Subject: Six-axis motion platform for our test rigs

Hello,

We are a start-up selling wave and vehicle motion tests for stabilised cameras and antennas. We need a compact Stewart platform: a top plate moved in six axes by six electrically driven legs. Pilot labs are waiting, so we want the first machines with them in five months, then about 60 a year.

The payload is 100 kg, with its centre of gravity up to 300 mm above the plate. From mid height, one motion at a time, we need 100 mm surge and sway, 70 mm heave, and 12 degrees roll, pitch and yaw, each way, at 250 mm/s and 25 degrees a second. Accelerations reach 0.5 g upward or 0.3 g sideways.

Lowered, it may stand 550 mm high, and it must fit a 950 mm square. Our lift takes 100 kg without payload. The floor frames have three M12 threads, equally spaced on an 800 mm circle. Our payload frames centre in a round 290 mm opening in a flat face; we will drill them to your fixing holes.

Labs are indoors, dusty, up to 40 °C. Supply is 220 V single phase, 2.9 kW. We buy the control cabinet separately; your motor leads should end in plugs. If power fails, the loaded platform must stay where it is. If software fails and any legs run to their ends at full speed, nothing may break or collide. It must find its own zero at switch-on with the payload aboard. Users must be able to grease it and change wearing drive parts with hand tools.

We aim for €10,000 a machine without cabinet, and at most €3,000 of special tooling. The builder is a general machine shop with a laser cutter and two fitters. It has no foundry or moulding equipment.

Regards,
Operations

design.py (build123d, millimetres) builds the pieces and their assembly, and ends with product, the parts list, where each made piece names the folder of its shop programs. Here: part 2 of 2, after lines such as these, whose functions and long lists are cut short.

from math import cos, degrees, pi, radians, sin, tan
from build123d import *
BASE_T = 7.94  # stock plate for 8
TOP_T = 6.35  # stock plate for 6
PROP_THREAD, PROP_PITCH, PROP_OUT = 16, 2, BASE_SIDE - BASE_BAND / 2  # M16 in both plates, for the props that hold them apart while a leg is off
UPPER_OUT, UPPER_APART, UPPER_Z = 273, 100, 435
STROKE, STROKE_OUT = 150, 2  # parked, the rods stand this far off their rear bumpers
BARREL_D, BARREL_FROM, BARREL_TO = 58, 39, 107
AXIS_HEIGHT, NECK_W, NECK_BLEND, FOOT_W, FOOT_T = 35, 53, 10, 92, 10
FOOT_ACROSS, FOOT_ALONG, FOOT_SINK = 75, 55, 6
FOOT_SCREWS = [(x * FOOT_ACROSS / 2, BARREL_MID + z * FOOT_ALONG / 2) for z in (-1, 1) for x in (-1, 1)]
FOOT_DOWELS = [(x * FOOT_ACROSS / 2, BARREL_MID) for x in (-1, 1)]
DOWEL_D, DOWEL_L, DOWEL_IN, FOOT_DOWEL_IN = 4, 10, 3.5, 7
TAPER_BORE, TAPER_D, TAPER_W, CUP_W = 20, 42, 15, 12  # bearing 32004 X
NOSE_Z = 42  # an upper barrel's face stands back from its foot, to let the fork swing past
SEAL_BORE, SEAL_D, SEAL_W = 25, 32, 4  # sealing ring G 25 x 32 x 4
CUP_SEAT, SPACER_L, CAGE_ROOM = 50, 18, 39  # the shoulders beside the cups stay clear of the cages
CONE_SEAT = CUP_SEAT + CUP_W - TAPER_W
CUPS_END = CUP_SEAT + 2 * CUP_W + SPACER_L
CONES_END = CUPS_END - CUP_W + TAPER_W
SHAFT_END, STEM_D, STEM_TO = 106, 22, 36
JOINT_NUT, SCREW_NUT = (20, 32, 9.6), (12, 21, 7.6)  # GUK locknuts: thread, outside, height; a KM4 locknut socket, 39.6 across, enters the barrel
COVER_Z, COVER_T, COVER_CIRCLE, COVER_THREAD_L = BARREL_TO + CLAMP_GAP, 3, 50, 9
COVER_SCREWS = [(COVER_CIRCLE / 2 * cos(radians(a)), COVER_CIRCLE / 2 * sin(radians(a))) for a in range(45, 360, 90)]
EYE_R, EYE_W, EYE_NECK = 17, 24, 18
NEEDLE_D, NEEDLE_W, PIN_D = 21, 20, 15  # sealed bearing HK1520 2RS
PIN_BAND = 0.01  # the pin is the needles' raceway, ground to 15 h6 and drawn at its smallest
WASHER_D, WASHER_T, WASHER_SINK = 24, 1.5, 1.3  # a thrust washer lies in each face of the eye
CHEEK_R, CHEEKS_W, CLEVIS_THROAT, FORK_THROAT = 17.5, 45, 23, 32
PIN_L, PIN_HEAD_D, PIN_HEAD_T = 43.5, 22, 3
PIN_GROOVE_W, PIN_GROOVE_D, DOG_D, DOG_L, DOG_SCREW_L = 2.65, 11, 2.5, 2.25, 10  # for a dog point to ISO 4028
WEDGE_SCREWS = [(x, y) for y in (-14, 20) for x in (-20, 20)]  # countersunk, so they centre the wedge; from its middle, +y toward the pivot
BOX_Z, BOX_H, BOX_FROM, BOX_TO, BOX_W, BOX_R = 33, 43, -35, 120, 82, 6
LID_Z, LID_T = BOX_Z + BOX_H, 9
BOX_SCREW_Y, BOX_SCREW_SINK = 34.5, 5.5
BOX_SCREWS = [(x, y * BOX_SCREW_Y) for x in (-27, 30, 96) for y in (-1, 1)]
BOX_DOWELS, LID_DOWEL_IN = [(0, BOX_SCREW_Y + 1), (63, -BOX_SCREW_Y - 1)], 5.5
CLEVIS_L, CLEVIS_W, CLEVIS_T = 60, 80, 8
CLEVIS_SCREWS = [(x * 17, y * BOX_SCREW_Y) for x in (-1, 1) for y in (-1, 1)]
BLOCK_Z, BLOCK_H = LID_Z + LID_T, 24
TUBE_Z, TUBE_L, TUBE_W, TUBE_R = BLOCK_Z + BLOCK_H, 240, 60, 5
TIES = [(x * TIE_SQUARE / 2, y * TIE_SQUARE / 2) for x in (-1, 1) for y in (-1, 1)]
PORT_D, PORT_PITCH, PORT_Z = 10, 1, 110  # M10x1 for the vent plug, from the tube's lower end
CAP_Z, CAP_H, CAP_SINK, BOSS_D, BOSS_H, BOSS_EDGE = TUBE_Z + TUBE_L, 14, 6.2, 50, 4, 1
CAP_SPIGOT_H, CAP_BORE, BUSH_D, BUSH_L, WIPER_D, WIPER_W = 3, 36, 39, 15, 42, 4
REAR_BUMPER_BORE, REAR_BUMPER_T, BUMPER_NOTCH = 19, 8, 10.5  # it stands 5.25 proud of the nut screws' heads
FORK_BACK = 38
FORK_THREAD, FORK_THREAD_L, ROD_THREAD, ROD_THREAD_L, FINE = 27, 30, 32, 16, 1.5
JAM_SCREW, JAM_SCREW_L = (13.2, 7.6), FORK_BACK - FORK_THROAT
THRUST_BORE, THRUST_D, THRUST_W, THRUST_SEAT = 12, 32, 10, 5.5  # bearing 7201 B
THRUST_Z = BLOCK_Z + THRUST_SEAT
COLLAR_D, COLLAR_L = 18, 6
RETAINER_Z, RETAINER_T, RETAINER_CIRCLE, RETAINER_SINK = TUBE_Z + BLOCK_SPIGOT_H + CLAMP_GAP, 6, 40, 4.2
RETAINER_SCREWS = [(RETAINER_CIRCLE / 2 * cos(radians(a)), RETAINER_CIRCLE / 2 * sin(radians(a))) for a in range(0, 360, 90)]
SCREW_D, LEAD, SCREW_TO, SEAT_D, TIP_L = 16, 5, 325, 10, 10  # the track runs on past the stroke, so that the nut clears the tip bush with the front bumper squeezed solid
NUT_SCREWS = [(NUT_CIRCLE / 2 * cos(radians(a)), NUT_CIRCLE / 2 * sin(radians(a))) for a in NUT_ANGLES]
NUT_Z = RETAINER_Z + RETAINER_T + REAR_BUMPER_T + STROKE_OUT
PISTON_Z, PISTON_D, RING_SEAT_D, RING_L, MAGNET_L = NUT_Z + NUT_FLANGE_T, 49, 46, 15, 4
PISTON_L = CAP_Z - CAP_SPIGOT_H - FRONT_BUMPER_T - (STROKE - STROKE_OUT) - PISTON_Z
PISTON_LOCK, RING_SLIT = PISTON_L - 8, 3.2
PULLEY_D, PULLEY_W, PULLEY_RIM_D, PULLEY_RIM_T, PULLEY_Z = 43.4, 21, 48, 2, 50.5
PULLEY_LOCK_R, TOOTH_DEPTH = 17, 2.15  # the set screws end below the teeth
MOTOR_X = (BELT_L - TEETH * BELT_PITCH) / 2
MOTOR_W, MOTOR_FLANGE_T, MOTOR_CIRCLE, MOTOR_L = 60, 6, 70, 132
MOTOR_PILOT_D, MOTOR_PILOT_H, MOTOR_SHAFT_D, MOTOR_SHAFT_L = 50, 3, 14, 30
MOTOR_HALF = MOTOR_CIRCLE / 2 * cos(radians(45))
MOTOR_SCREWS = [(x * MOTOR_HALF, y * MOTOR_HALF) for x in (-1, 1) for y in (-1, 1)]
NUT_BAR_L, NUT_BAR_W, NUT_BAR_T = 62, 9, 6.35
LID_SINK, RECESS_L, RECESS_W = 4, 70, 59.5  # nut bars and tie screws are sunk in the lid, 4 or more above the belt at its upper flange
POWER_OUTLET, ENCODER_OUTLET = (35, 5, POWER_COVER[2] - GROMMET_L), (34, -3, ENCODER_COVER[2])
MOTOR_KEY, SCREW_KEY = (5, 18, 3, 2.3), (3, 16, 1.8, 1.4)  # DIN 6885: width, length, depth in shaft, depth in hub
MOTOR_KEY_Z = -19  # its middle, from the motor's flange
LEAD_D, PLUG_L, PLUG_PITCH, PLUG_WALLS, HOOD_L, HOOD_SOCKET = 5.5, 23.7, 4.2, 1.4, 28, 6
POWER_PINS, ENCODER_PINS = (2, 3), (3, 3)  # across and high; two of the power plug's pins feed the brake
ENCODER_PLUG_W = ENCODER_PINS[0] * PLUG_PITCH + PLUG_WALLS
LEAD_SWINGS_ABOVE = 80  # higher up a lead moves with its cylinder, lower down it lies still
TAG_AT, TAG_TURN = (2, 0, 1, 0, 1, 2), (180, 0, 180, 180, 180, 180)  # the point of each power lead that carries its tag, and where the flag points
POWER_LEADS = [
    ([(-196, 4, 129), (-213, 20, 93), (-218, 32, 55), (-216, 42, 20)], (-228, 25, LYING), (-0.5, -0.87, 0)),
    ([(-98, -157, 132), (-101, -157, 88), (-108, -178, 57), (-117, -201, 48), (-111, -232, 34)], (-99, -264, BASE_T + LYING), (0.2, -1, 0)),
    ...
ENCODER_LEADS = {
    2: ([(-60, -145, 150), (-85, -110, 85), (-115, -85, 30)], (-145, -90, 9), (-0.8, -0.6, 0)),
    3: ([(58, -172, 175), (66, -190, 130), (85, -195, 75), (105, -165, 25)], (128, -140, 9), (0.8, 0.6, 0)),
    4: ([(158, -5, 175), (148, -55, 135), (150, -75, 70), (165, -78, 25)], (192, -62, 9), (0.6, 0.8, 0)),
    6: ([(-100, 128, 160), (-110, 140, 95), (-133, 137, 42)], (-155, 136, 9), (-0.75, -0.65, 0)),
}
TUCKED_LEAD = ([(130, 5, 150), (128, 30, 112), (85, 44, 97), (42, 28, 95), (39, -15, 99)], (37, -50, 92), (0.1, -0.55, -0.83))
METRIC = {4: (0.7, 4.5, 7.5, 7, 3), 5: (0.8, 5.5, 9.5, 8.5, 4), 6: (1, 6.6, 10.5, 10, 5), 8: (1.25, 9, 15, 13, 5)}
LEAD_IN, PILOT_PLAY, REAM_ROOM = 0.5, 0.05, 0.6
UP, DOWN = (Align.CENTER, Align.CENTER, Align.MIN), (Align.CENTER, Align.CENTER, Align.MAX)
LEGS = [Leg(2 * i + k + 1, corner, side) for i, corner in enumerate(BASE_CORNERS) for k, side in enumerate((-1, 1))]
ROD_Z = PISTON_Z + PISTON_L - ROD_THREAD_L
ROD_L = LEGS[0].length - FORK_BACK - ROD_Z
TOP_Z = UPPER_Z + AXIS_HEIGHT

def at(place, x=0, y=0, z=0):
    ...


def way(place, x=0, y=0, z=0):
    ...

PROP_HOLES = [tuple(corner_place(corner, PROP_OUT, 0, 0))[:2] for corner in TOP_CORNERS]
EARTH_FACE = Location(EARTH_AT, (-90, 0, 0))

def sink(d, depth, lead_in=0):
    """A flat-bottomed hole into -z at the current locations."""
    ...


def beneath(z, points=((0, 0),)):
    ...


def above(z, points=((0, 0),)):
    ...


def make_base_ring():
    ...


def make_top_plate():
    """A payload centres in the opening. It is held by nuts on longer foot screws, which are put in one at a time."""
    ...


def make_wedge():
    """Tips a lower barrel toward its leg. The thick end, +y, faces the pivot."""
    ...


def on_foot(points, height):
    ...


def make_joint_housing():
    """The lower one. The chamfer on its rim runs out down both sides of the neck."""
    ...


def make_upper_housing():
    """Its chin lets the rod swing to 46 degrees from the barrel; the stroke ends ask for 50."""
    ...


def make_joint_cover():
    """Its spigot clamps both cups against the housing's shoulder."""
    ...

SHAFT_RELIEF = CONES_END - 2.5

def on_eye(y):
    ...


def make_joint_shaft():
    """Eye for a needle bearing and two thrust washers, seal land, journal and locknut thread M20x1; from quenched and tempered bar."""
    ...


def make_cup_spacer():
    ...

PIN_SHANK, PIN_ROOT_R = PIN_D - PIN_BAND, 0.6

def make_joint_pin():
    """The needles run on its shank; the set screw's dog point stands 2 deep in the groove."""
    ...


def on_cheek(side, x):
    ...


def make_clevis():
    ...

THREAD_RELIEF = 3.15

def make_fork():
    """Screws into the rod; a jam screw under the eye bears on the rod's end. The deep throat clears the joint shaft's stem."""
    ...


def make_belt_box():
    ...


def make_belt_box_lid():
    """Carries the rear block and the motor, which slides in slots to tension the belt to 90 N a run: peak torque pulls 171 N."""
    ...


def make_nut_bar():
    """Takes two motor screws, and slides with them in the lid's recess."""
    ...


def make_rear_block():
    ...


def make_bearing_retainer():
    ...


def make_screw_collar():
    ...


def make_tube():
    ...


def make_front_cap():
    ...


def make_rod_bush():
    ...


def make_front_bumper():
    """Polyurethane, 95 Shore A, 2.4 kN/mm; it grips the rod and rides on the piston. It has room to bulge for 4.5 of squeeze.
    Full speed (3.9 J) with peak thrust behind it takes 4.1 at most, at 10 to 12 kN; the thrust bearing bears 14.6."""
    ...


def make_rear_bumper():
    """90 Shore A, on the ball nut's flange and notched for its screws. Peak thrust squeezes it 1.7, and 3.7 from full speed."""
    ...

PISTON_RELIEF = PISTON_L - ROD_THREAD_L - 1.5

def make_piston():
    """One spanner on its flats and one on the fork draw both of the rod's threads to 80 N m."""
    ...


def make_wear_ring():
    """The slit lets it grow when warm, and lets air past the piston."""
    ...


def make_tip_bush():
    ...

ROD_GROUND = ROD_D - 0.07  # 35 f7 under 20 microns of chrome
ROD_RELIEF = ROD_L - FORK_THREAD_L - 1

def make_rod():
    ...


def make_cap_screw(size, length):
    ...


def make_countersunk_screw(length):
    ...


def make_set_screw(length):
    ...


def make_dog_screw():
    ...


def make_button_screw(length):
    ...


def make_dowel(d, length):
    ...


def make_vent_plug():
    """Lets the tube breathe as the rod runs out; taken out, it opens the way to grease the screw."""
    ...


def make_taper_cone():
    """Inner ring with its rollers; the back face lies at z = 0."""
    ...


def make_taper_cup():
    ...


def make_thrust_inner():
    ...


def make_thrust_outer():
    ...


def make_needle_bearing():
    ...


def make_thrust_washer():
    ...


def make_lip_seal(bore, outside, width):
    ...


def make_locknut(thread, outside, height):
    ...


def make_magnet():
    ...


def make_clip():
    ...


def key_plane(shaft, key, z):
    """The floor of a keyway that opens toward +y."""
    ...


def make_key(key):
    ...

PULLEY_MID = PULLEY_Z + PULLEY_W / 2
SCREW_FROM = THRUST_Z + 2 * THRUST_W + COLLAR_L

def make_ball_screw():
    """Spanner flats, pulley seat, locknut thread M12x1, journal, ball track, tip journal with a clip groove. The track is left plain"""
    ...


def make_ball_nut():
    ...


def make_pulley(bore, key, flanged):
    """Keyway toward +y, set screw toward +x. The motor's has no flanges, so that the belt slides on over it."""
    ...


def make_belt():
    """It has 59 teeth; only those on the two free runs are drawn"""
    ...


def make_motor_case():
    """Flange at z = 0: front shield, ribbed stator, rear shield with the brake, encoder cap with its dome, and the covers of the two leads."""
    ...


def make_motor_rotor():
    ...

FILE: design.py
def make_plug(pins):
    """A keyed nylon housing with its latch and two ears; the lead enters at z = 0."""
    wide, high = (count * PLUG_PITCH + PLUG_WALLS for count in pins)
    with BuildPart() as plug:
        Box(wide, high, PLUG_L, align=UP)
        with Locations((0, high / 2, 8)):
            Box(4, 2.5, 14, align=(Align.CENTER, Align.MIN, Align.MIN))
        with BuildSketch(Plane.XZ):
            Polygon((-wide / 2, 16), (-wide / 2 - 2, 13), (-wide / 2 - 2, 8), (wide / 2 + 2, 8), (wide / 2 + 2, 13), (wide / 2, 16), align=None)
        extrude(amount=3, both=True)
        with BuildSketch(Plane.XY.offset(PLUG_L)):
            with GridLocations(PLUG_PITCH, PLUG_PITCH, *pins):
                Rectangle(3.2, 3.2)
        extrude(amount=-9, mode=Mode.SUBTRACT)
    return plug.part


def make_plug_hood():
    """Its clamp grips the lead, and it holds the encoder plug's back end."""
    with BuildPart() as hood:
        for wide, high, low, top in ((22, 12, 0, 6), (16, 12, 6, 8), (20, 18, 8, HOOD_L)):
            with BuildSketch(Plane.XY.offset(low)):
                RectangleRounded(wide, high, 1.5)
            extrude(amount=top - low)
        with Locations(*[Pos(x, 6, 3) * Rot(-90, 0, 0) for x in (-7, 7)]):
            Cylinder(2.25, 1.5, align=UP)
        with Locations(*above(HOOD_L)):
            Box(ENCODER_PLUG_W, ENCODER_PLUG_W, HOOD_SOCKET, align=DOWN, mode=Mode.SUBTRACT)
            sink(LEAD_D, HOOD_L)
    return hood.part


def make_lead_tag():
    with BuildPart() as tag:
        with BuildSketch():
            Circle(LEAD_D / 2 + 0.4)
            Rectangle(14, 0.8, align=(Align.MIN, Align.CENTER))
            Circle(LEAD_D / 2, mode=Mode.SUBTRACT)
        extrude(amount=5, both=True)
    return tag.part


def pointing(point, heading):
    """z along the heading, x level."""
    return Plane(origin=point, x_dir=Vector(0, 0, 1).cross(Vector(heading)), z_dir=heading).location


def swings_with(leg, point):
    return f"cylinder {leg.number}" if point[2] > LEAD_SWINGS_ABOVE else "base"


def encoder_lead(leg):
    """The body that its plug stays with, and the lead as in POWER_LEADS."""
    if leg.number in ENCODER_LEADS:
        return "base", *ENCODER_LEADS[leg.number]
    points, start, heading = TUCKED_LEAD
    return f"cylinder {leg.number}", [at(leg.cylinder, *p) for p in points], at(leg.cylinder, *start), way(leg.cylinder, *heading)


# ---------------------------------------------------------------- assembly
if __name__ == "__main__":
    housings = [leg.lower_housing for leg in LEGS] + [leg.upper_housing for leg in LEGS]
    shafts = [leg.lower_shaft for leg in LEGS] + [leg.upper_shaft for leg in LEGS]
    cylinders, rods, motors, forks = ([getattr(leg, link) for leg in LEGS] for link in ("cylinder", "rod", "motor", "fork"))
    wedges = [leg.wedge for leg in LEGS]
    seal_places = [leg.lower_housing * Pos(0, 0, BARREL_FROM) for leg in LEGS] + [leg.upper_housing * Pos(0, 0, NOSE_Z) for leg in LEGS]  # each flush with its barrel's face
    taper_places = [Pos(0, 0, CONE_SEAT), *beneath(CONES_END)]
    thrust_places = [Pos(0, 0, THRUST_Z), *beneath(THRUST_Z + 2 * THRUST_W)]
    screw_pulley, motor_pulley = Pos(0, 0, PULLEY_Z) * Rot(0, 0, 180), Pos(MOTOR_X, 0, PULLEY_Z)
    radial = Pos(PULLEY_LOCK_R, 0, PULLEY_W / 2) * Rot(0, 90, 0)
    dog = PIN_GROOVE_D / 2 + DOG_SCREW_L
    pin_locks = [leg.cylinder * on_cheek(1, dog) for leg in LEGS] + [leg.fork * on_cheek(leg.side, dog) for leg in LEGS]  # each on the side away from its barrel

    power_plugs = [pointing(start, heading) for _, start, heading in POWER_LEADS]
    encoder_plugs = [pointing(*encoder_lead(leg)[2:]) for leg in LEGS]
    runs = [[at(leg.motor, *POWER_OUTLET), *points] for leg, (points, _, _) in zip(LEGS, POWER_LEADS)]
    tags = [pointing(run[k + 1], Vector(run[k + 2]) - Vector(run[k])) * Rot(0, 0, turn) for run, k, turn in zip(runs, TAG_AT, TAG_TURN)]

    def copies(piece, links, *places):
        return [piece.moved(link * place) for link in links for place in places or [Pos()]]

    assembly = Compound(children=[
        make_base_ring(),  # Base ring-1
        Pos(0, 0, TOP_Z) * make_top_plate(),  # Top plate-1
        *copies(make_wedge(), wedges),  # Wedge
        *copies(make_countersunk_screw(16), wedges, *beneath(-BASE_T, WEDGE_SCREWS)),  # Wedge screw
        wedges[5] * EARTH_FACE * make_cap_screw(5, 8),  # Earth screw-1
        *copies(make_joint_housing(), housings[:6]),  # Joint housing
        *copies(make_upper_housing(), housings[6:]),  # Upper housing
        *copies(make_cap_screw(6, 10), housings, *on_foot(FOOT_SCREWS, FOOT_T - FOOT_SINK)),  # Foot screw
        *copies(make_dowel(DOWEL_D, DOWEL_L), housings, *on_foot(FOOT_DOWELS, -DOWEL_IN)),  # Foot dowel
        *copies(make_lip_seal(SEAL_BORE, SEAL_D, SEAL_W), seal_places),  # Joint seal
        *copies(make_taper_cup(), housings, *taper_places),  # Bearing cup
        *copies(make_taper_cone(), shafts, *taper_places),  # Bearing cone
        *copies(make_cup_spacer(), housings, Pos(0, 0, CUP_SEAT + CUP_W)),  # Cup spacer
        *copies(make_joint_shaft(), shafts),  # Joint shaft
        *copies(make_locknut(*JOINT_NUT), shafts, Pos(0, 0, CONES_END)),  # Joint locknut
        *copies(make_joint_cover(), housings, Pos(0, 0, COVER_Z)),  # Joint cover
        *copies(make_cap_screw(4, 10), housings, *above(COVER_Z + COVER_T, COVER_SCREWS)),  # Cover screw
        *copies(make_needle_bearing(), shafts, Pos(0, NEEDLE_W / 2) * Rot(90, 0, 0)),  # Needle bearing
        *copies(make_thrust_washer(), shafts, *on_eye(EYE_W / 2 - WASHER_SINK)),  # Thrust washer
        *copies(make_joint_pin(), cylinders + forks, Pos(0, -CHEEKS_W / 2) * Rot(-90, 0, 0)),  # Joint pin
        *copies(make_dog_screw(), pin_locks),  # Pin set screw
        *copies(make_clevis(), cylinders),  # Clevis
        *copies(make_cap_screw(6, 20), cylinders, *beneath(BOX_Z - CLEVIS_T, CLEVIS_SCREWS)),  # Clevis screw
        *copies(make_belt_box(), cylinders, Pos(0, 0, BOX_Z)),  # Belt box
        *copies(make_cap_screw(5, 45), cylinders, *beneath(BOX_Z + BOX_SCREW_SINK, BOX_SCREWS)),  # Box screw
        *copies(make_dowel(DOWEL_D, DOWEL_L), cylinders, *above(LID_Z - DOWEL_L / 2, BOX_DOWELS)),  # Box dowel
        *copies(make_belt_box_lid(), cylinders, Pos(0, 0, LID_Z)),  # Belt box lid
        *copies(make_cap_screw(6, 45), cylinders, *beneath(LID_Z + LID_SINK, TIES)),  # Tie screw
        *copies(make_motor_case(), motors),  # Servo motor
        *copies(make_motor_rotor(), motors),  # Motor rotor
        *copies(make_cap_screw(5, 16), motors, *above(MOTOR_FLANGE_T, MOTOR_SCREWS)),  # Motor screw
        *copies(make_nut_bar(), motors, *[Rot(0, 0, a) * Pos(0, -MOTOR_HALF, LID_SINK - LID_T - NUT_BAR_T) for a in (0, 180)]),  # Nut bar
        *copies(make_key(MOTOR_KEY), motors, key_plane(MOTOR_SHAFT_D, MOTOR_KEY, MOTOR_KEY_Z).location),  # Motor key
        *copies(make_pulley(MOTOR_SHAFT_D, MOTOR_KEY, False), cylinders, motor_pulley),  # Motor pulley
        *copies(make_set_screw(10), cylinders, motor_pulley * radial),  # Motor pulley screw
        *copies(make_belt(), cylinders, Pos(0, 0, PULLEY_MID)),  # Belt
        *copies(make_pulley(SEAT_D, SCREW_KEY, True), cylinders, screw_pulley),  # Screw pulley
        *copies(make_set_screw(12), cylinders, screw_pulley * radial),  # Screw pulley screw
        *copies(make_key(SCREW_KEY), cylinders, Rot(0, 0, 180) * key_plane(SEAT_D, SCREW_KEY, PULLEY_MID).location),  # Screw key
        *copies(make_ball_screw(), cylinders, Rot(0, 0, 180)),  # Ball screw
        *copies(make_locknut(*SCREW_NUT), cylinders, Pos(0, 0, THRUST_Z - COLLAR_L - SCREW_NUT[2])),  # Screw locknut
        *copies(make_screw_collar(), cylinders, Pos(0, 0, THRUST_Z - COLLAR_L), Pos(0, 0, SCREW_FROM - COLLAR_L)),  # Screw collar
        *copies(make_thrust_inner(), cylinders, *thrust_places),  # Thrust inner ring
        *copies(make_thrust_outer(), cylinders, *thrust_places),  # Thrust outer ring
        *copies(make_rear_block(), cylinders, Pos(0, 0, BLOCK_Z)),  # Rear block
        *copies(make_bearing_retainer(), cylinders, Pos(0, 0, RETAINER_Z)),  # Bearing retainer
        *copies(make_cap_screw(4, 10), cylinders, *above(RETAINER_Z + RETAINER_T - RETAINER_SINK, RETAINER_SCREWS)),  # Retainer screw
        *copies(make_tube(), cylinders, Pos(0, 0, TUBE_Z)),  # Tube
        *copies(make_vent_plug(), cylinders, Pos(0, -TUBE_W / 2, TUBE_Z + PORT_Z) * Rot(90, 0, 0)),  # Vent plug
        *copies(make_front_cap(), cylinders, Pos(0, 0, CAP_Z)),  # Front cap
        *copies(make_cap_screw(6, 20), cylinders, *above(CAP_Z + CAP_H - CAP_SINK, TIES)),  # Cap screw
        *copies(make_rod_bush(), cylinders, Pos(0, 0, CAP_Z - CAP_SPIGOT_H)),  # Rod bush
        *copies(make_lip_seal(ROD_GROUND, WIPER_D, WIPER_W), cylinders, Pos(0, 0, CAP_Z + CAP_H + BOSS_H - WIPER_W)),  # Wiper
        *copies(make_tip_bush(), cylinders, Pos(0, 0, SCREW_TO)),  # Tip bush
        *copies(make_clip(), cylinders, Pos(0, 0, SCREW_TO + TIP_L)),  # Tip clip
        *copies(make_ball_nut(), rods, Pos(0, 0, NUT_Z)),  # Ball nut
        *copies(make_button_screw(20), rods, *beneath(NUT_Z, NUT_SCREWS)),  # Nut screw
        *copies(make_rear_bumper(), rods, Pos(0, 0, NUT_Z - REAR_BUMPER_T)),  # Rear bumper
        *copies(make_piston(), rods, Pos(0, 0, PISTON_Z)),  # Piston
        *copies(make_wear_ring(), rods, Pos(0, 0, PISTON_Z)),  # Wear ring
        *copies(make_magnet(), rods, Pos(0, 0, PISTON_Z + RING_L)),  # Piston magnet
        *copies(make_set_screw(8), rods, Pos(0, ROD_THREAD / 2 + 8, PISTON_Z + PISTON_LOCK) * Rot(-90, 0, 0)),  # Piston set screw
        *copies(make_rod(), rods, Pos(0, 0, ROD_Z)),  # Rod
        *copies(make_front_bumper(), rods, Pos(0, 0, PISTON_Z + PISTON_L)),  # Front bumper
        *copies(make_fork(), forks),  # Fork
        *copies(make_set_screw(JAM_SCREW_L), forks, *above(-FORK_THROAT, [JAM_SCREW])),  # Jam screw
        *copies(make_plug(POWER_PINS), power_plugs),  # Power plug
        *copies(make_plug_hood(), encoder_plugs),  # Plug hood
        *copies(make_plug(ENCODER_PINS), encoder_plugs, Pos(0, 0, HOOD_L - HOOD_SOCKET)),  # Encoder plug
        *copies(make_lead_tag(), tags),  # Lead tag
    ])

    # ------------------------------------------------------------ product
    def made(name, material, finish, **more):
        return {name: {"folder": name.lower().replace(" ", "_"), "material": material, "finish": finish, **more}}

    def bought(names, what, **more):
        return {name: {"bought": what, **more} for name in names.split(", ")}

    def thread(male, d, pitch, start, end):
        return {"male": male, "d": d, "pitch": pitch, "from": start, "to": end}

    def axial(male, d, pitch, start, end):
        return thread(male, d, pitch, (0, 0, start), (0, 0, end))

    BLACK, SILVER, ALU = "blackened steel", "aluminium", "aluminium 6061-T6"
    TAPER, THRUST = "tapered roller bearing 32004 X, 20 x 42 x 15", "angular contact ball bearing 7201 B 2RS, 12 x 32 x 10, matched for back-to-back pairs"
    MOTOR = "AC servo motor 60 mm frame, 220 V 400 W, 3000 rpm, 1.27 N m, 17-bit absolute encoder, with spring-applied holding brake 24 V 1.5 N m"
    ENCODER_PLUG = "encoder plug, 9 pins, keyed, with hood"
    BALL_SCREW = "ball screw SFU1605, rolled C7, 16 x 5, with machined ends and a backlash-free nut (oversize balls)"

    def pulley_thread(bore):
        return [thread(False, 4, 0.7, (bore / 2, 0, PULLEY_W / 2), (PULLEY_D / 2 - TOOTH_DEPTH, 0, PULLEY_W / 2))]

    def prop_threads(thickness):
        return [thread(False, PROP_THREAD, PROP_PITCH, (x, y, 0), (x, y, thickness)) for x, y in PROP_HOLES]

    pieces = {
        **made("Base ring", "mild steel S235", "black paint", threads=prop_threads(BASE_T)),
        **made("Top plate", "structural steel S355", "black paint", threads=prop_threads(TOP_T)),
        **made("Wedge", "mild steel S235", BLACK),
        **made("Joint housing", "steel C45", BLACK),
        **made("Upper housing", "steel C45", BLACK),
        **made("Joint cover", "steel C45", BLACK),
        **made("Joint shaft", "alloy steel 42CrMo4", BLACK, threads=[axial(True, TAPER_BORE, 1, SHAFT_RELIEF + 2, SHAFT_END)]),
        **made("Cup spacer", "mild steel S235", BLACK),
        **made("Joint pin", "bearing steel 100Cr6", BLACK),
        **made("Clevis", "steel C45", BLACK),
        **made("Fork", "steel C45", BLACK, threads=[axial(True, FORK_THREAD, FINE, -FORK_BACK - FORK_THREAD_L, -FORK_BACK - THREAD_RELIEF)]),
        **made("Belt box", ALU, SILVER),
        **made("Belt box lid", ALU, SILVER),
        **made("Nut bar", "mild steel S235", "zinc steel"),
        **made("Rear block", ALU, SILVER),
        **made("Bearing retainer", "steel C45", BLACK),
        **made("Screw collar", "steel C45", BLACK),
        **made("Tube", "aluminium 6063-T6", SILVER),
        **made("Front cap", ALU, SILVER),
        **made("Rod bush", "phosphor bronze", "bronze"),
        **made("Front bumper", "TPU", "black rubber"),
        **made("Rear bumper", "rubber NBR", "black rubber"),
        **made("Piston", ALU, SILVER, threads=[axial(False, ROD_THREAD, FINE, PISTON_RELIEF + THREAD_RELIEF, PISTON_L)]),
        **made("Wear ring", "acetal (POM)", "white plastic"),
        **made("Tip bush", "acetal (POM)", "white plastic"),
        **made("Rod", "steel C45", "chrome", threads=[axial(True, ROD_THREAD, FINE, 0, ROD_THREAD_L - THREAD_RELIEF), axial(False, FORK_THREAD, FINE, ROD_RELIEF, ROD_L)]),
        **bought("Servo motor", MOTOR, material="aluminium", finish="black paint", grams=1300),
        **bought("Motor rotor", MOTOR, material="steel", finish="steel", grams=300),
        **bought("Ball screw", BALL_SCREW, material="steel", finish="steel", grams=340, threads=[axial(True, THRUST_BORE, 1, PULLEY_Z + PULLEY_W, THRUST_Z - 3)]),
        **bought("Ball nut", BALL_SCREW, material="steel", finish="steel", grams=190),
        **bought("Motor pulley", "timing pulley HTD 5M, 28 teeth, for a 15 belt, no flanges, bore 14 with keyway", material="aluminium", finish=SILVER, grams=66, threads=pulley_thread(MOTOR_SHAFT_D)),
        **bought("Screw pulley", "timing pulley HTD 5M, 28 teeth, for a 15 belt, two flanges, bore 10 with keyway", material="aluminium", finish=SILVER, grams=76, threads=pulley_thread(SEAT_D)),
        **bought("Belt", "timing belt HTD 295-5M-15", material="rubber", finish="black rubber", grams=17),
        **bought("Motor key", "parallel key DIN 6885 A 5 x 5 x 18", material="steel", finish="steel"),
        **bought("Screw key", "parallel key DIN 6885 A 3 x 3 x 16", material="steel", finish="steel"),
        **bought("Bearing cone", TAPER, material="steel", finish="steel", grams=65),
        **bought("Bearing cup", TAPER, material="steel", finish="steel", grams=33),
        **bought("Thrust inner ring", THRUST, material="steel", finish="steel", grams=14),
        **bought("Thrust outer ring", THRUST, material="steel", finish="steel", grams=23),

        **bought("Needle bearing", "drawn cup needle roller bearing HK1520 2RS, 15 x 21 x 20, sealed and greased", material="steel", finish="steel", grams=18),
        **bought("Thrust washer", "dry-running polymer thrust washer 15 x 24 x 1.5", material="PA6-GF30", finish="dark grey plastic", grams=0.6),
        **bought("Joint seal", "shaft sealing ring G 25 x 32 x 4 NBR, steel reinforced", material="rubber NBR", finish="black rubber", grams=2.3),
        **bought("Wiper", "rod wiper seal 35 x 42 x 4 NBR, metal cased", material="rubber NBR", finish="black rubber", grams=4),
        **bought("Joint locknut", "self-locking bearing locknut GUK M20x1, 32 x 9.6", material="steel", finish="zinc steel", grams=28, threads=[axial(False, TAPER_BORE, 1, 0, JOINT_NUT[2])]),
        **bought("Screw locknut", "self-locking bearing locknut GUK M12x1, 21 x 7.6", material="steel", finish="zinc steel", grams=11, threads=[axial(False, THRUST_BORE, 1, 0, SCREW_NUT[2])]),
        **bought("Piston magnet", "bonded ring magnet 49 x 46 x 4", material="ferrite", finish="dark grey plastic", grams=4),
        **bought("Vent plug", "socket breather plug M10x1, short, with sintered filter", material="steel", finish=BLACK, grams=5, threads=[axial(True, PORT_D, PORT_PITCH, -4.5, 0)]),
        **bought("Power plug", "motor and brake plug, 6 pins, keyed, 600 V 9.5 A", material="PA6", finish="white plastic", grams=5),
        **bought("Encoder plug", ENCODER_PLUG, material="PA6", finish="white plastic", grams=6),
        **bought("Plug hood", ENCODER_PLUG, material="PA6", finish="black plastic", grams=6),
        **bought("Lead tag", "flag cable tag", material="PVC", finish="yellow plastic", grams=0.3),
        **bought("Tip clip", "DIN6799 8"),
        **bought("Wedge screw", "ISO10642 M8x16", finish=BLACK),
        **bought("Earth screw", "ISO4762 M5x8", finish="zinc steel"),
        **bought("Foot screw", "ISO4762 M6x10", finish=BLACK),
        **bought("Clevis screw, Cap screw", "ISO4762 M6x20", finish=BLACK),
        **bought("Tie screw", "ISO4762 M6x45", finish=BLACK),
        **bought("Box screw", "ISO4762 M5x45", finish=BLACK),
        **bought("Motor screw", "ISO4762 M5x16", finish=BLACK),
        **bought("Nut screw", "ISO7380 M5x20", finish=BLACK),
        **bought("Cover screw, Retainer screw", "ISO4762 M4x10", finish=BLACK),
        **bought("Motor pulley screw", "ISO4026 M4x10", finish=BLACK),
        **bought("Screw pulley screw", "ISO4026 M4x12", finish=BLACK),
        **bought("Jam screw", "ISO4026 M4x6", finish=BLACK),
        **bought("Piston set screw", "socket set screw M4x8 with a brass tip", material="steel", finish=BLACK, grams=0.6, threads=[axial(True, 4, METRIC[4][0], -8, 0)]),
        **bought("Pin set screw", "socket set screw with dog point ISO 4028 M4x10, with a locking patch", material="steel", finish=BLACK, grams=0.7,
                 threads=[axial(True, 4, METRIC[4][0], DOG_L - DOG_SCREW_L, 0)]),
        **bought("Foot dowel, Box dowel", "ISO2338 4x10"),
    }

    # How many of a piece one leg or joint has, where that is more than one. Joints 1 to 6 are the lower ones, 7 to 12 the upper.
    EACH = {"Wedge screw": 4, "Foot screw": 4, "Foot dowel": 2, "Bearing cup": 2, "Bearing cone": 2, "Cover screw": 4, "Thrust washer": 2,
            "Clevis screw": 4, "Box screw": 6, "Box dowel": 2, "Tie screw": 4, "Motor screw": 4, "Nut bar": 2, "Screw collar": 2, "Thrust inner ring": 2,
            "Thrust outer ring": 2, "Retainer screw": 4, "Cap screw": 4, "Nut screw": 6}

    def of(n, names):
        """The copies of these pieces in leg or joint n."""
        return [f"{name}-{(n - 1) * EACH.get(name, 1) + k + 1}" for name in names.split(", ") for k in range(EACH.get(name, 1))]

    def housing_of(j):
        return f"Joint housing-{j}" if j <= 6 else f"Upper housing-{j - 6}"

    def joined(n, name, to, how):
        return [[copy, *of(n, to), how] for copy in of(n, name)]

    def put(names, place, x=0, y=0, z=0):
        return {"put": names, "from": way(place, *Vector(x, y, z).normalized()), "travel": Vector(x, y, z).length}

    def group(name, *steps):
        return {"group": name, "steps": list(steps)}

    def hinge(name, on, moves, point, axis, **more):
        return {"name": name, "type": "hinge", "on": on, "moves": moves, "at": tuple(point), "axis": tuple(axis), **more}

    IN_HOUSING = "Foot screw, Foot dowel, Joint seal, Bearing cup, Cup spacer, Joint cover, Cover screw"
    ON_SHAFT = "Joint shaft, Bearing cone, Joint locknut, Needle bearing, Thrust washer"
    bodies = {"base": ["Base ring-1", "Earth screw-1"], "platform": ["Top plate-1"]}
    joins, joints, loops, couples, stops, drives = [], [], [], [], [], []
    THRUST_PER_NM = 2 * pi / LEAD * 1000 * 0.85  # belt 1:1, 85 % efficiency

    for leg in LEGS:
        n, u = leg.number, leg.number + 6
        bodies["base"] += [housing_of(n), *of(n, "Wedge, Wedge screw, " + IN_HOUSING)]
        bodies["platform"] += [housing_of(u), *of(u, IN_HOUSING)]
        bodies[f"lower shaft {n}"], bodies[f"upper shaft {n}"] = of(n, ON_SHAFT), of(u, ON_SHAFT)
        bodies[f"cylinder {n}"] = of(n, "Tube, Clevis, Clevis screw, Joint pin, Pin set screw, Belt box, Box screw, Box dowel, Belt box lid, Tie screw, Servo motor, Motor screw, "
                                        "Nut bar, Belt, Thrust outer ring, Rear block, Bearing retainer, Retainer screw, Vent plug, Front cap, Cap screw, "
                                        "Rod bush, Wiper")
        bodies["base"] += of(n, "Power plug")
        bodies[swings_with(leg, POWER_LEADS[n - 1][0][TAG_AT[n - 1]])] += of(n, "Lead tag")
        bodies[encoder_lead(leg)[0]] += of(n, "Plug hood, Encoder plug")
        bodies[f"rotor {n}"] = of(n, "Motor rotor, Motor key, Motor pulley, Motor pulley screw")
        bodies[f"screw {n}"] = of(n, "Ball screw, Screw key, Screw pulley, Screw pulley screw, Screw locknut, Screw collar, Thrust inner ring, Tip bush, Tip clip")
        bodies[f"rod {n}"] = of(n, "Rod, Ball nut, Nut screw, Rear bumper, Front bumper, Piston, Wear ring, Piston magnet, Piston set screw, Fork, Jam screw") + of(u, "Joint pin, Pin set screw")

        for j in (n, u):  # seals and wipers are sold oversize and drawn as fitted
            joins += [[f"Joint seal-{j}", housing_of(j), "press"], *joined(j, "Needle bearing", "Joint shaft", "press")]
        joins += [[dowel, "Top plate-1", "press"] for dowel in of(u, "Foot dowel")]
        joins += joined(n, "Foot dowel", "Wedge", "press") + joined(n, "Box dowel", "Belt box", "press")
        joins += joined(n, "Rod bush", "Front cap", "press") + joined(n, "Wiper", "Front cap", "press")
        # Grip and glue only keep the bumpers in their places: each is captive, on the rod or the screw.
        joins += joined(n, "Front bumper", "Rod", "press") + joined(n, "Rear bumper", "Ball nut", "glue") + joined(n, "Tip clip", "Ball screw", "snap")

        joints += [
            hinge(f"lower swivel {n}", "base", f"lower shaft {n}", leg.lower, leg.lower_barrel, range=[-45, 45]),
            hinge(f"lower pin {n}", f"lower shaft {n}", f"cylinder {n}", leg.lower, leg.lower_pin, range=[-37, 27]),
            # The rod turns freely, held only by the joints, and each degree moves it 0.014 along the screw, which the controller corrects
            {"name": f"leg {n}", "type": "turn-slide", "on": f"cylinder {n}", "moves": f"rod {n}", "at": at(leg.cylinder, z=CAP_Z), "axis": tuple(leg.along),
             "range": {"slide": [-STROKE_OUT, STROKE - STROKE_OUT], "turn": [-60, 60]}},
            hinge(f"upper pin {n}", f"rod {n}", f"upper shaft {n}", leg.upper, leg.upper_pin, range=sorted([-33 * leg.side, 41 * leg.side]),
                  after={f"leg {n}.slide": 100}),  # the last 9 degrees toward the barrel come only with the rod out
            hinge(f"screw {n}", f"cylinder {n}", f"screw {n}", at(leg.cylinder, z=THRUST_Z + THRUST_W), leg.along),
            hinge(f"motor {n}", f"cylinder {n}", f"rotor {n}", at(leg.motor), leg.along),
        ]
        if n == 1:
            joints.append(hinge("upper swivel 1", "upper shaft 1", "platform", leg.upper, leg.upper_barrel, range=[-50, 50]))
        else:
            loops += [{"between": [f"upper shaft {n}", "platform"], "at": at(leg.upper_housing, z=z), "axis": tuple(leg.upper_barrel)}
                      for z in (CUP_SEAT + CUP_W / 2, CUPS_END - CUP_W / 2)]  # one at each tapered bearing
        couples += [{"follows": f"screw {n}", "drive": f"leg {n}.slide", "ratio": -360 / LEAD, "between": of(n, "Ball screw, Ball nut"), "unit": True},
                    {"follows": f"motor {n}", "drive": f"screw {n}", "between": of(n, "Motor pulley, Screw pulley"), "belt": f"Belt-{n}"}]
        stops += [{"joint": f"leg {n}.slide", "at": -STROKE_OUT, "between": of(n, "Rear bumper, Bearing retainer")},
                  {"joint": f"leg {n}.slide", "at": STROKE - STROKE_OUT, "between": of(n, "Front bumper, Front cap")}]
        drives.append({"joint": f"leg {n}.slide", "by": of(n, "Servo motor, Motor rotor"), "rated": round(1.27 * THRUST_PER_NM), "peak": round(3.81 * THRUST_PER_NM),
                       "speed": 3000 / 60 * LEAD, "brake": True})

    def joint_steps(j):
        housing, shaft = housings[j - 1], shafts[j - 1]
        cups, cones, washers = of(j, "Bearing cup"), of(j, "Bearing cone"), of(j, "Thrust washer")
        return [group(f"eye {j}", {"put": of(j, "Joint shaft")},  # grease keeps the washers in their seats until the eye is pinned
                      put(of(j, "Needle bearing"), shaft, y=30), put(washers[:1], shaft, y=-10), put(washers[1:], shaft, y=10)),
                group(f"joint {j}", {"put": [housing_of(j)]},
                      put(of(j, "Joint seal"), housing, z=-15),
                      put([cups[0], cones[0]], housing, z=70),
                      put(of(j, "Cup spacer"), housing, z=55),
                      put([cups[1], cones[1]], housing, z=35),
                      put([f"@eye {j}"], housing, z=-75),
                      put(of(j, "Joint locknut"), housing, z=20),
                      put(of(j, "Joint cover"), housing, z=20),
                      put(of(j, "Cover screw"), housing, z=20))]

    def leg_steps(leg):
        n, c = leg.number, leg.cylinder
        inners, outers, collars = of(n, "Thrust inner ring"), of(n, "Thrust outer ring"), of(n, "Screw collar")
        return [
            *joint_steps(n),
            group(f"foot {n}", {"put": of(n, "Wedge")},
                  put(of(n, "Foot dowel"), leg.lower_housing, y=15), put([f"@joint {n}"], leg.lower_housing, y=20), put(of(n, "Foot screw"), leg.lower_housing, y=30)),
            group(f"piston {n}", {"put": of(n, "Piston")}, put(of(n, "Piston magnet"), c, z=-25), put(of(n, "Wear ring"), c, z=-25)),
            group(f"cap {n}", {"put": of(n, "Front cap")}, put(of(n, "Rod bush"), c, z=-30), put(of(n, "Wiper"), c, z=10)),
            group(f"block {n}", {"put": of(n, "Rear block")},
                  put([inners[0], outers[0]], c, z=30),
                  put([inners[1], outers[1]], c, z=20),
                  put(of(n, "Bearing retainer"), c, z=10),
                  put(of(n, "Retainer screw"), c, z=20)),
            group(f"drive {n}", {"put": of(n, "Belt box lid")}, put(of(n, "Servo motor, Motor rotor"), c, z=40), put(of(n, "Nut bar"), c, z=-30), put(of(n, "Motor screw"), c, z=160)),
            group(f"box {n}", {"put": of(n, "Belt box")}, put(of(n, "Box dowel"), c, z=15)),
            group(f"leg {n}", {"put": of(n, "Ball screw, Ball nut")},
                  put([f"@piston {n}"], c, z=210),
                  put(of(n, "Nut screw"), c, z=-110),
                  put(of(n, "Rear bumper"), c, z=-90),
                  put(of(n, "Tip bush"), c, z=20),
                  put(of(n, "Tip clip"), c, x=-15),
                  put(of(n, "Rod"), c, z=175),
                  put(of(n, "Front bumper"), c, z=200),
                  put([f"@cap {n}"], c, z=55),
                  put(of(n, "Fork"), c, z=40),  # tightened against the piston's flats, before the tube hides them
                  put(of(n, "Jam screw"), c, z=60),
                  put(of(n, "Piston set screw"), leg.rod, y=15),
                  put(of(n, "Tube"), c, z=-310),
                  put(of(n, "Cap screw"), c, z=105),
                  put(of(n, "Vent plug"), c, y=-10),
                  put(collars[1:], c, z=-80),
                  put([f"@block {n}"], c, z=-80),
                  put(collars[:1], c, z=-50),
                  put(of(n, "Screw locknut"), c, z=-45),
                  put([f"@drive {n}"], c, z=-180),
                  put(of(n, "Tie screw"), c, z=-80),
                  {"put": of(n, "Motor key"), "path": [way(c, y=6), way(c, z=-40)]},
                  {"put": of(n, "Screw key"), "path": [way(c, y=-6), way(c, z=-40)]},
                  put(of(n, "Motor pulley, Screw pulley"), c, z=-30),
                  put(of(n, "Motor pulley screw"), c, x=40),
                  put(of(n, "Screw pulley screw"), c, x=-35),
                  {"put": of(n, "Belt"), "in_place": "wound"},  # hooked over the screw's pulley, slid onto the motor's, then tensioned
                  put([f"@box {n}"], c, z=-35),
                  put(of(n, "Box screw"), c, z=-55),
                  put(of(n, "Clevis"), c, z=-10),
                  put(of(n, "Clevis screw"), c, z=-50),
                  put([f"@foot {n}"], leg.lower_shaft, z=50),
                  put(of(n, "Joint pin"), c, y=-50),
                  put(of(n, "Pin set screw"), c, x=20)),
        ]

    def fit_leg(leg):
        """Slid in from outside, fork over eye; pinned above, then screwed to the base ring."""
        n, u = leg.number, leg.number + 6
        return [{"put": [f"@leg {n}"], "path": [way(leg.cylinder, z=3), way(leg.upper_housing, z=-250)]},
                put(of(u, "Joint pin"), leg.fork, y=-50), put(of(u, "Pin set screw"), leg.fork, x=20 * leg.side), put(of(n, "Wedge screw"), Pos(), z=-25)]

    def everywhere(name, numbers=range(1, 7)):
        return [copy for n in numbers for copy in of(n, name)]

    # Every screw and made thread goes in with medium threadlocker; bearings and ball screws are greased.
    # The upper joints are screwed to the top plate on the bench. A stand then holds both plates at their heights while the legs go in, one at a time.
    # A belt is changed with the machine parked and three M16 props, packed with it, locked between the plates.
    # The lower joint pin is drawn first and the leg swung inward; then four screws free the clevis, and six more take off the box.
    UPPER = range(7, 13)
    order = [step for u in UPPER for step in joint_steps(u)] + [step for leg in LEGS for step in leg_steps(leg)]
    order += [group("top", {"put": ["Top plate-1"]}, put(everywhere("Foot dowel", UPPER), Pos(), z=-15),
                    *[put([f"@joint {u}"], Pos(), z=-20) for u in UPPER], put(everywhere("Foot screw", UPPER), Pos(), z=-70)),
              group("frame", {"put": ["Base ring-1"]}, put(["@top"], Pos(), z=30), *[step for leg in LEGS for step in fit_leg(leg)], put(["Earth screw-1"], wedges[5], y=20)),
              {"put": ["@frame"]}]
    for n, encoder in enumerate(encoder_plugs, 1):  # the plugs come crimped on the motors' leads and are only laid down here
        order += [put(of(n, "Power plug"), Pos(), z=20),
                  put(of(n, "Plug hood, Encoder plug"), *((Pos(), 0, 0, 20) if n in ENCODER_LEADS else (encoder, 0, 0, 20)))]
    order += [{"put": everywhere("Lead tag"), "in_place": "wound"}]

    def cable(leg, outlet, leaves, inside, body, points, start, heading):
        """From the motor's outlet to its plug; inside is the length that runs on through a hood."""
        plug = pointing(start, heading)
        return {"d": LEAD_D, "finish": "black rubber", "through": [
            [f"cylinder {leg.number}", at(leg.motor, *outlet), way(leg.motor, *leaves)],
            *[[swings_with(leg, point) if body == "base" else body, point] for point in points],
            *[[body, at(plug, z=z), way(plug, z=1)] for z in sorted({0, inside})]]}

    # Supply, all from the cabinet, which is left out with its stop button.
    #   Mains: 220 V single phase, 2.9 kW and 22 A at rated load, through a 32 A breaker and a contactor to six servo drives of 400 W, each of which trips on overload.
    #   Each motor: its drive's U, V, W and earth, 220 V, 2.9 A rated, 9.3 A peak, by the power lead (4 x 0.75 + 2 x 0.25 mm2) and its 6-pin plug.
    #   Each brake: 24 V, 0.3 A from a 24 V 5 A supply, by its drive's brake relay and the power lead's two thin cores. Without current it holds 1880 N on the rod.
    #   Each encoder: 5 V, 0.15 A, 3.6 V backup and serial data from its drive, by the encoder lead (3 pairs, screened) and its 9-pin plug.
    #   Earth: each motor's case by its power plug; the base by the cabinet's earth lead, under the earth screw.
    #   The stop button, or a trip of any one drive, halts all six and drops the contactor and the brakes; a power cut drops them too. The platform stays where it is.
    #   There are no fans, and the tubes' slots are left empty: limit switches are the buyer's option. The bumpers take a full overrun without them.
    # Homing, with or without the payload: all six legs run in together at 5 mm/s under speed control, and each drive is enabled before its brake opens.
    #   Only the inward pull is limited, to 0.8 N m (850 N). Holding back keeps the full torque: rated, it holds 1880 N, and 100 kg put 720 N on a leg in the worst pose.
    #   A leg has its zero when the rear bumper changes its torque by 0.2 N m from the running value, which is 0.1 of squeeze under any load; it waits there for the rest.
    #   Until all six have their zeros the controller allows no other move. It homes at each start, so a zero that has slipped is found.
    cables = [cable(leg, POWER_OUTLET, (0, 0, -1), 0, "base", *lead) for leg, lead in zip(LEGS, POWER_LEADS)]
    cables += [cable(leg, ENCODER_OUTLET, (0.7, 0, -0.7), HOOD_L - HOOD_SOCKET, *encoder_lead(leg)) for leg in LEGS]

    # Rated, one at a time about the ride height: surge and sway 100, heave 70, roll, pitch and yaw 12 degrees, each way.
    # The bumpers are the only stops that it needs: joints, rods, caps and boxes stay clear in all 64 combinations of stroke ends, and between them.
    RIDE_HEIGHT = 80  # above the parked pose: the middle of the heave

    def ride(seconds, surge=0, sway=0, heave=0, roll=0, pitch=0, yaw=0):
        """The six strokes that give the platform this pose."""
        platform = Pos(surge, sway, UPPER_Z + RIDE_HEIGHT + heave) * Rot(roll, pitch, yaw) * Pos(0, 0, -UPPER_Z)
        return {"move": {f"leg {leg.number}.slide": round((Vector(at(platform, *leg.upper)) - leg.lower).length - leg.length, 1) for leg in LEGS}, "seconds": seconds}

    product = {
        "name": "Six-axis electric Stewart motion platform",
        "yearly": 60,
        "pieces": pieces, "bodies": bodies, "joins": joins, "joints": joints, "loops": loops, "couples": couples, "stops": stops, "drives": drives, "order": order, "cables": cables,
        "tolerances": {"Joint pin": {"datums": [((PIN_HEAD_D + PIN_D) / 4, 0, 0), (PIN_SHANK / 2, 0, CHEEKS_W / 2)],
                                     "features": [{"at": (PIN_SHANK / 2, 0, z), "size": [0, PIN_BAND]} for z in (CHEEKS_W / 2, PIN_L - 2 * LEAD_IN)]}},
        "tools": [{"on": "Top plate-1", "at": (0, 0, TOP_Z + TOP_T), "payload_kg": 100}],
        "carries": [{"on": ["Top plate-1"], "newtons": 1000}],
        "show": [ride(0.9, heave=75), ride(0.8, roll=12), ride(0.7, roll=-12), ride(0.7, pitch=12), ride(0.7, pitch=-12), ride(0.6, surge=80), ride(0.6, sway=-80),
                 ride(0.6, yaw=18), ride(0.7, yaw=-18), ride(0.8, heave=-RIDE_HEIGHT)],
        "spec": {"grams": 90000,
                 "volts": 220, "watts": 2900},
    }
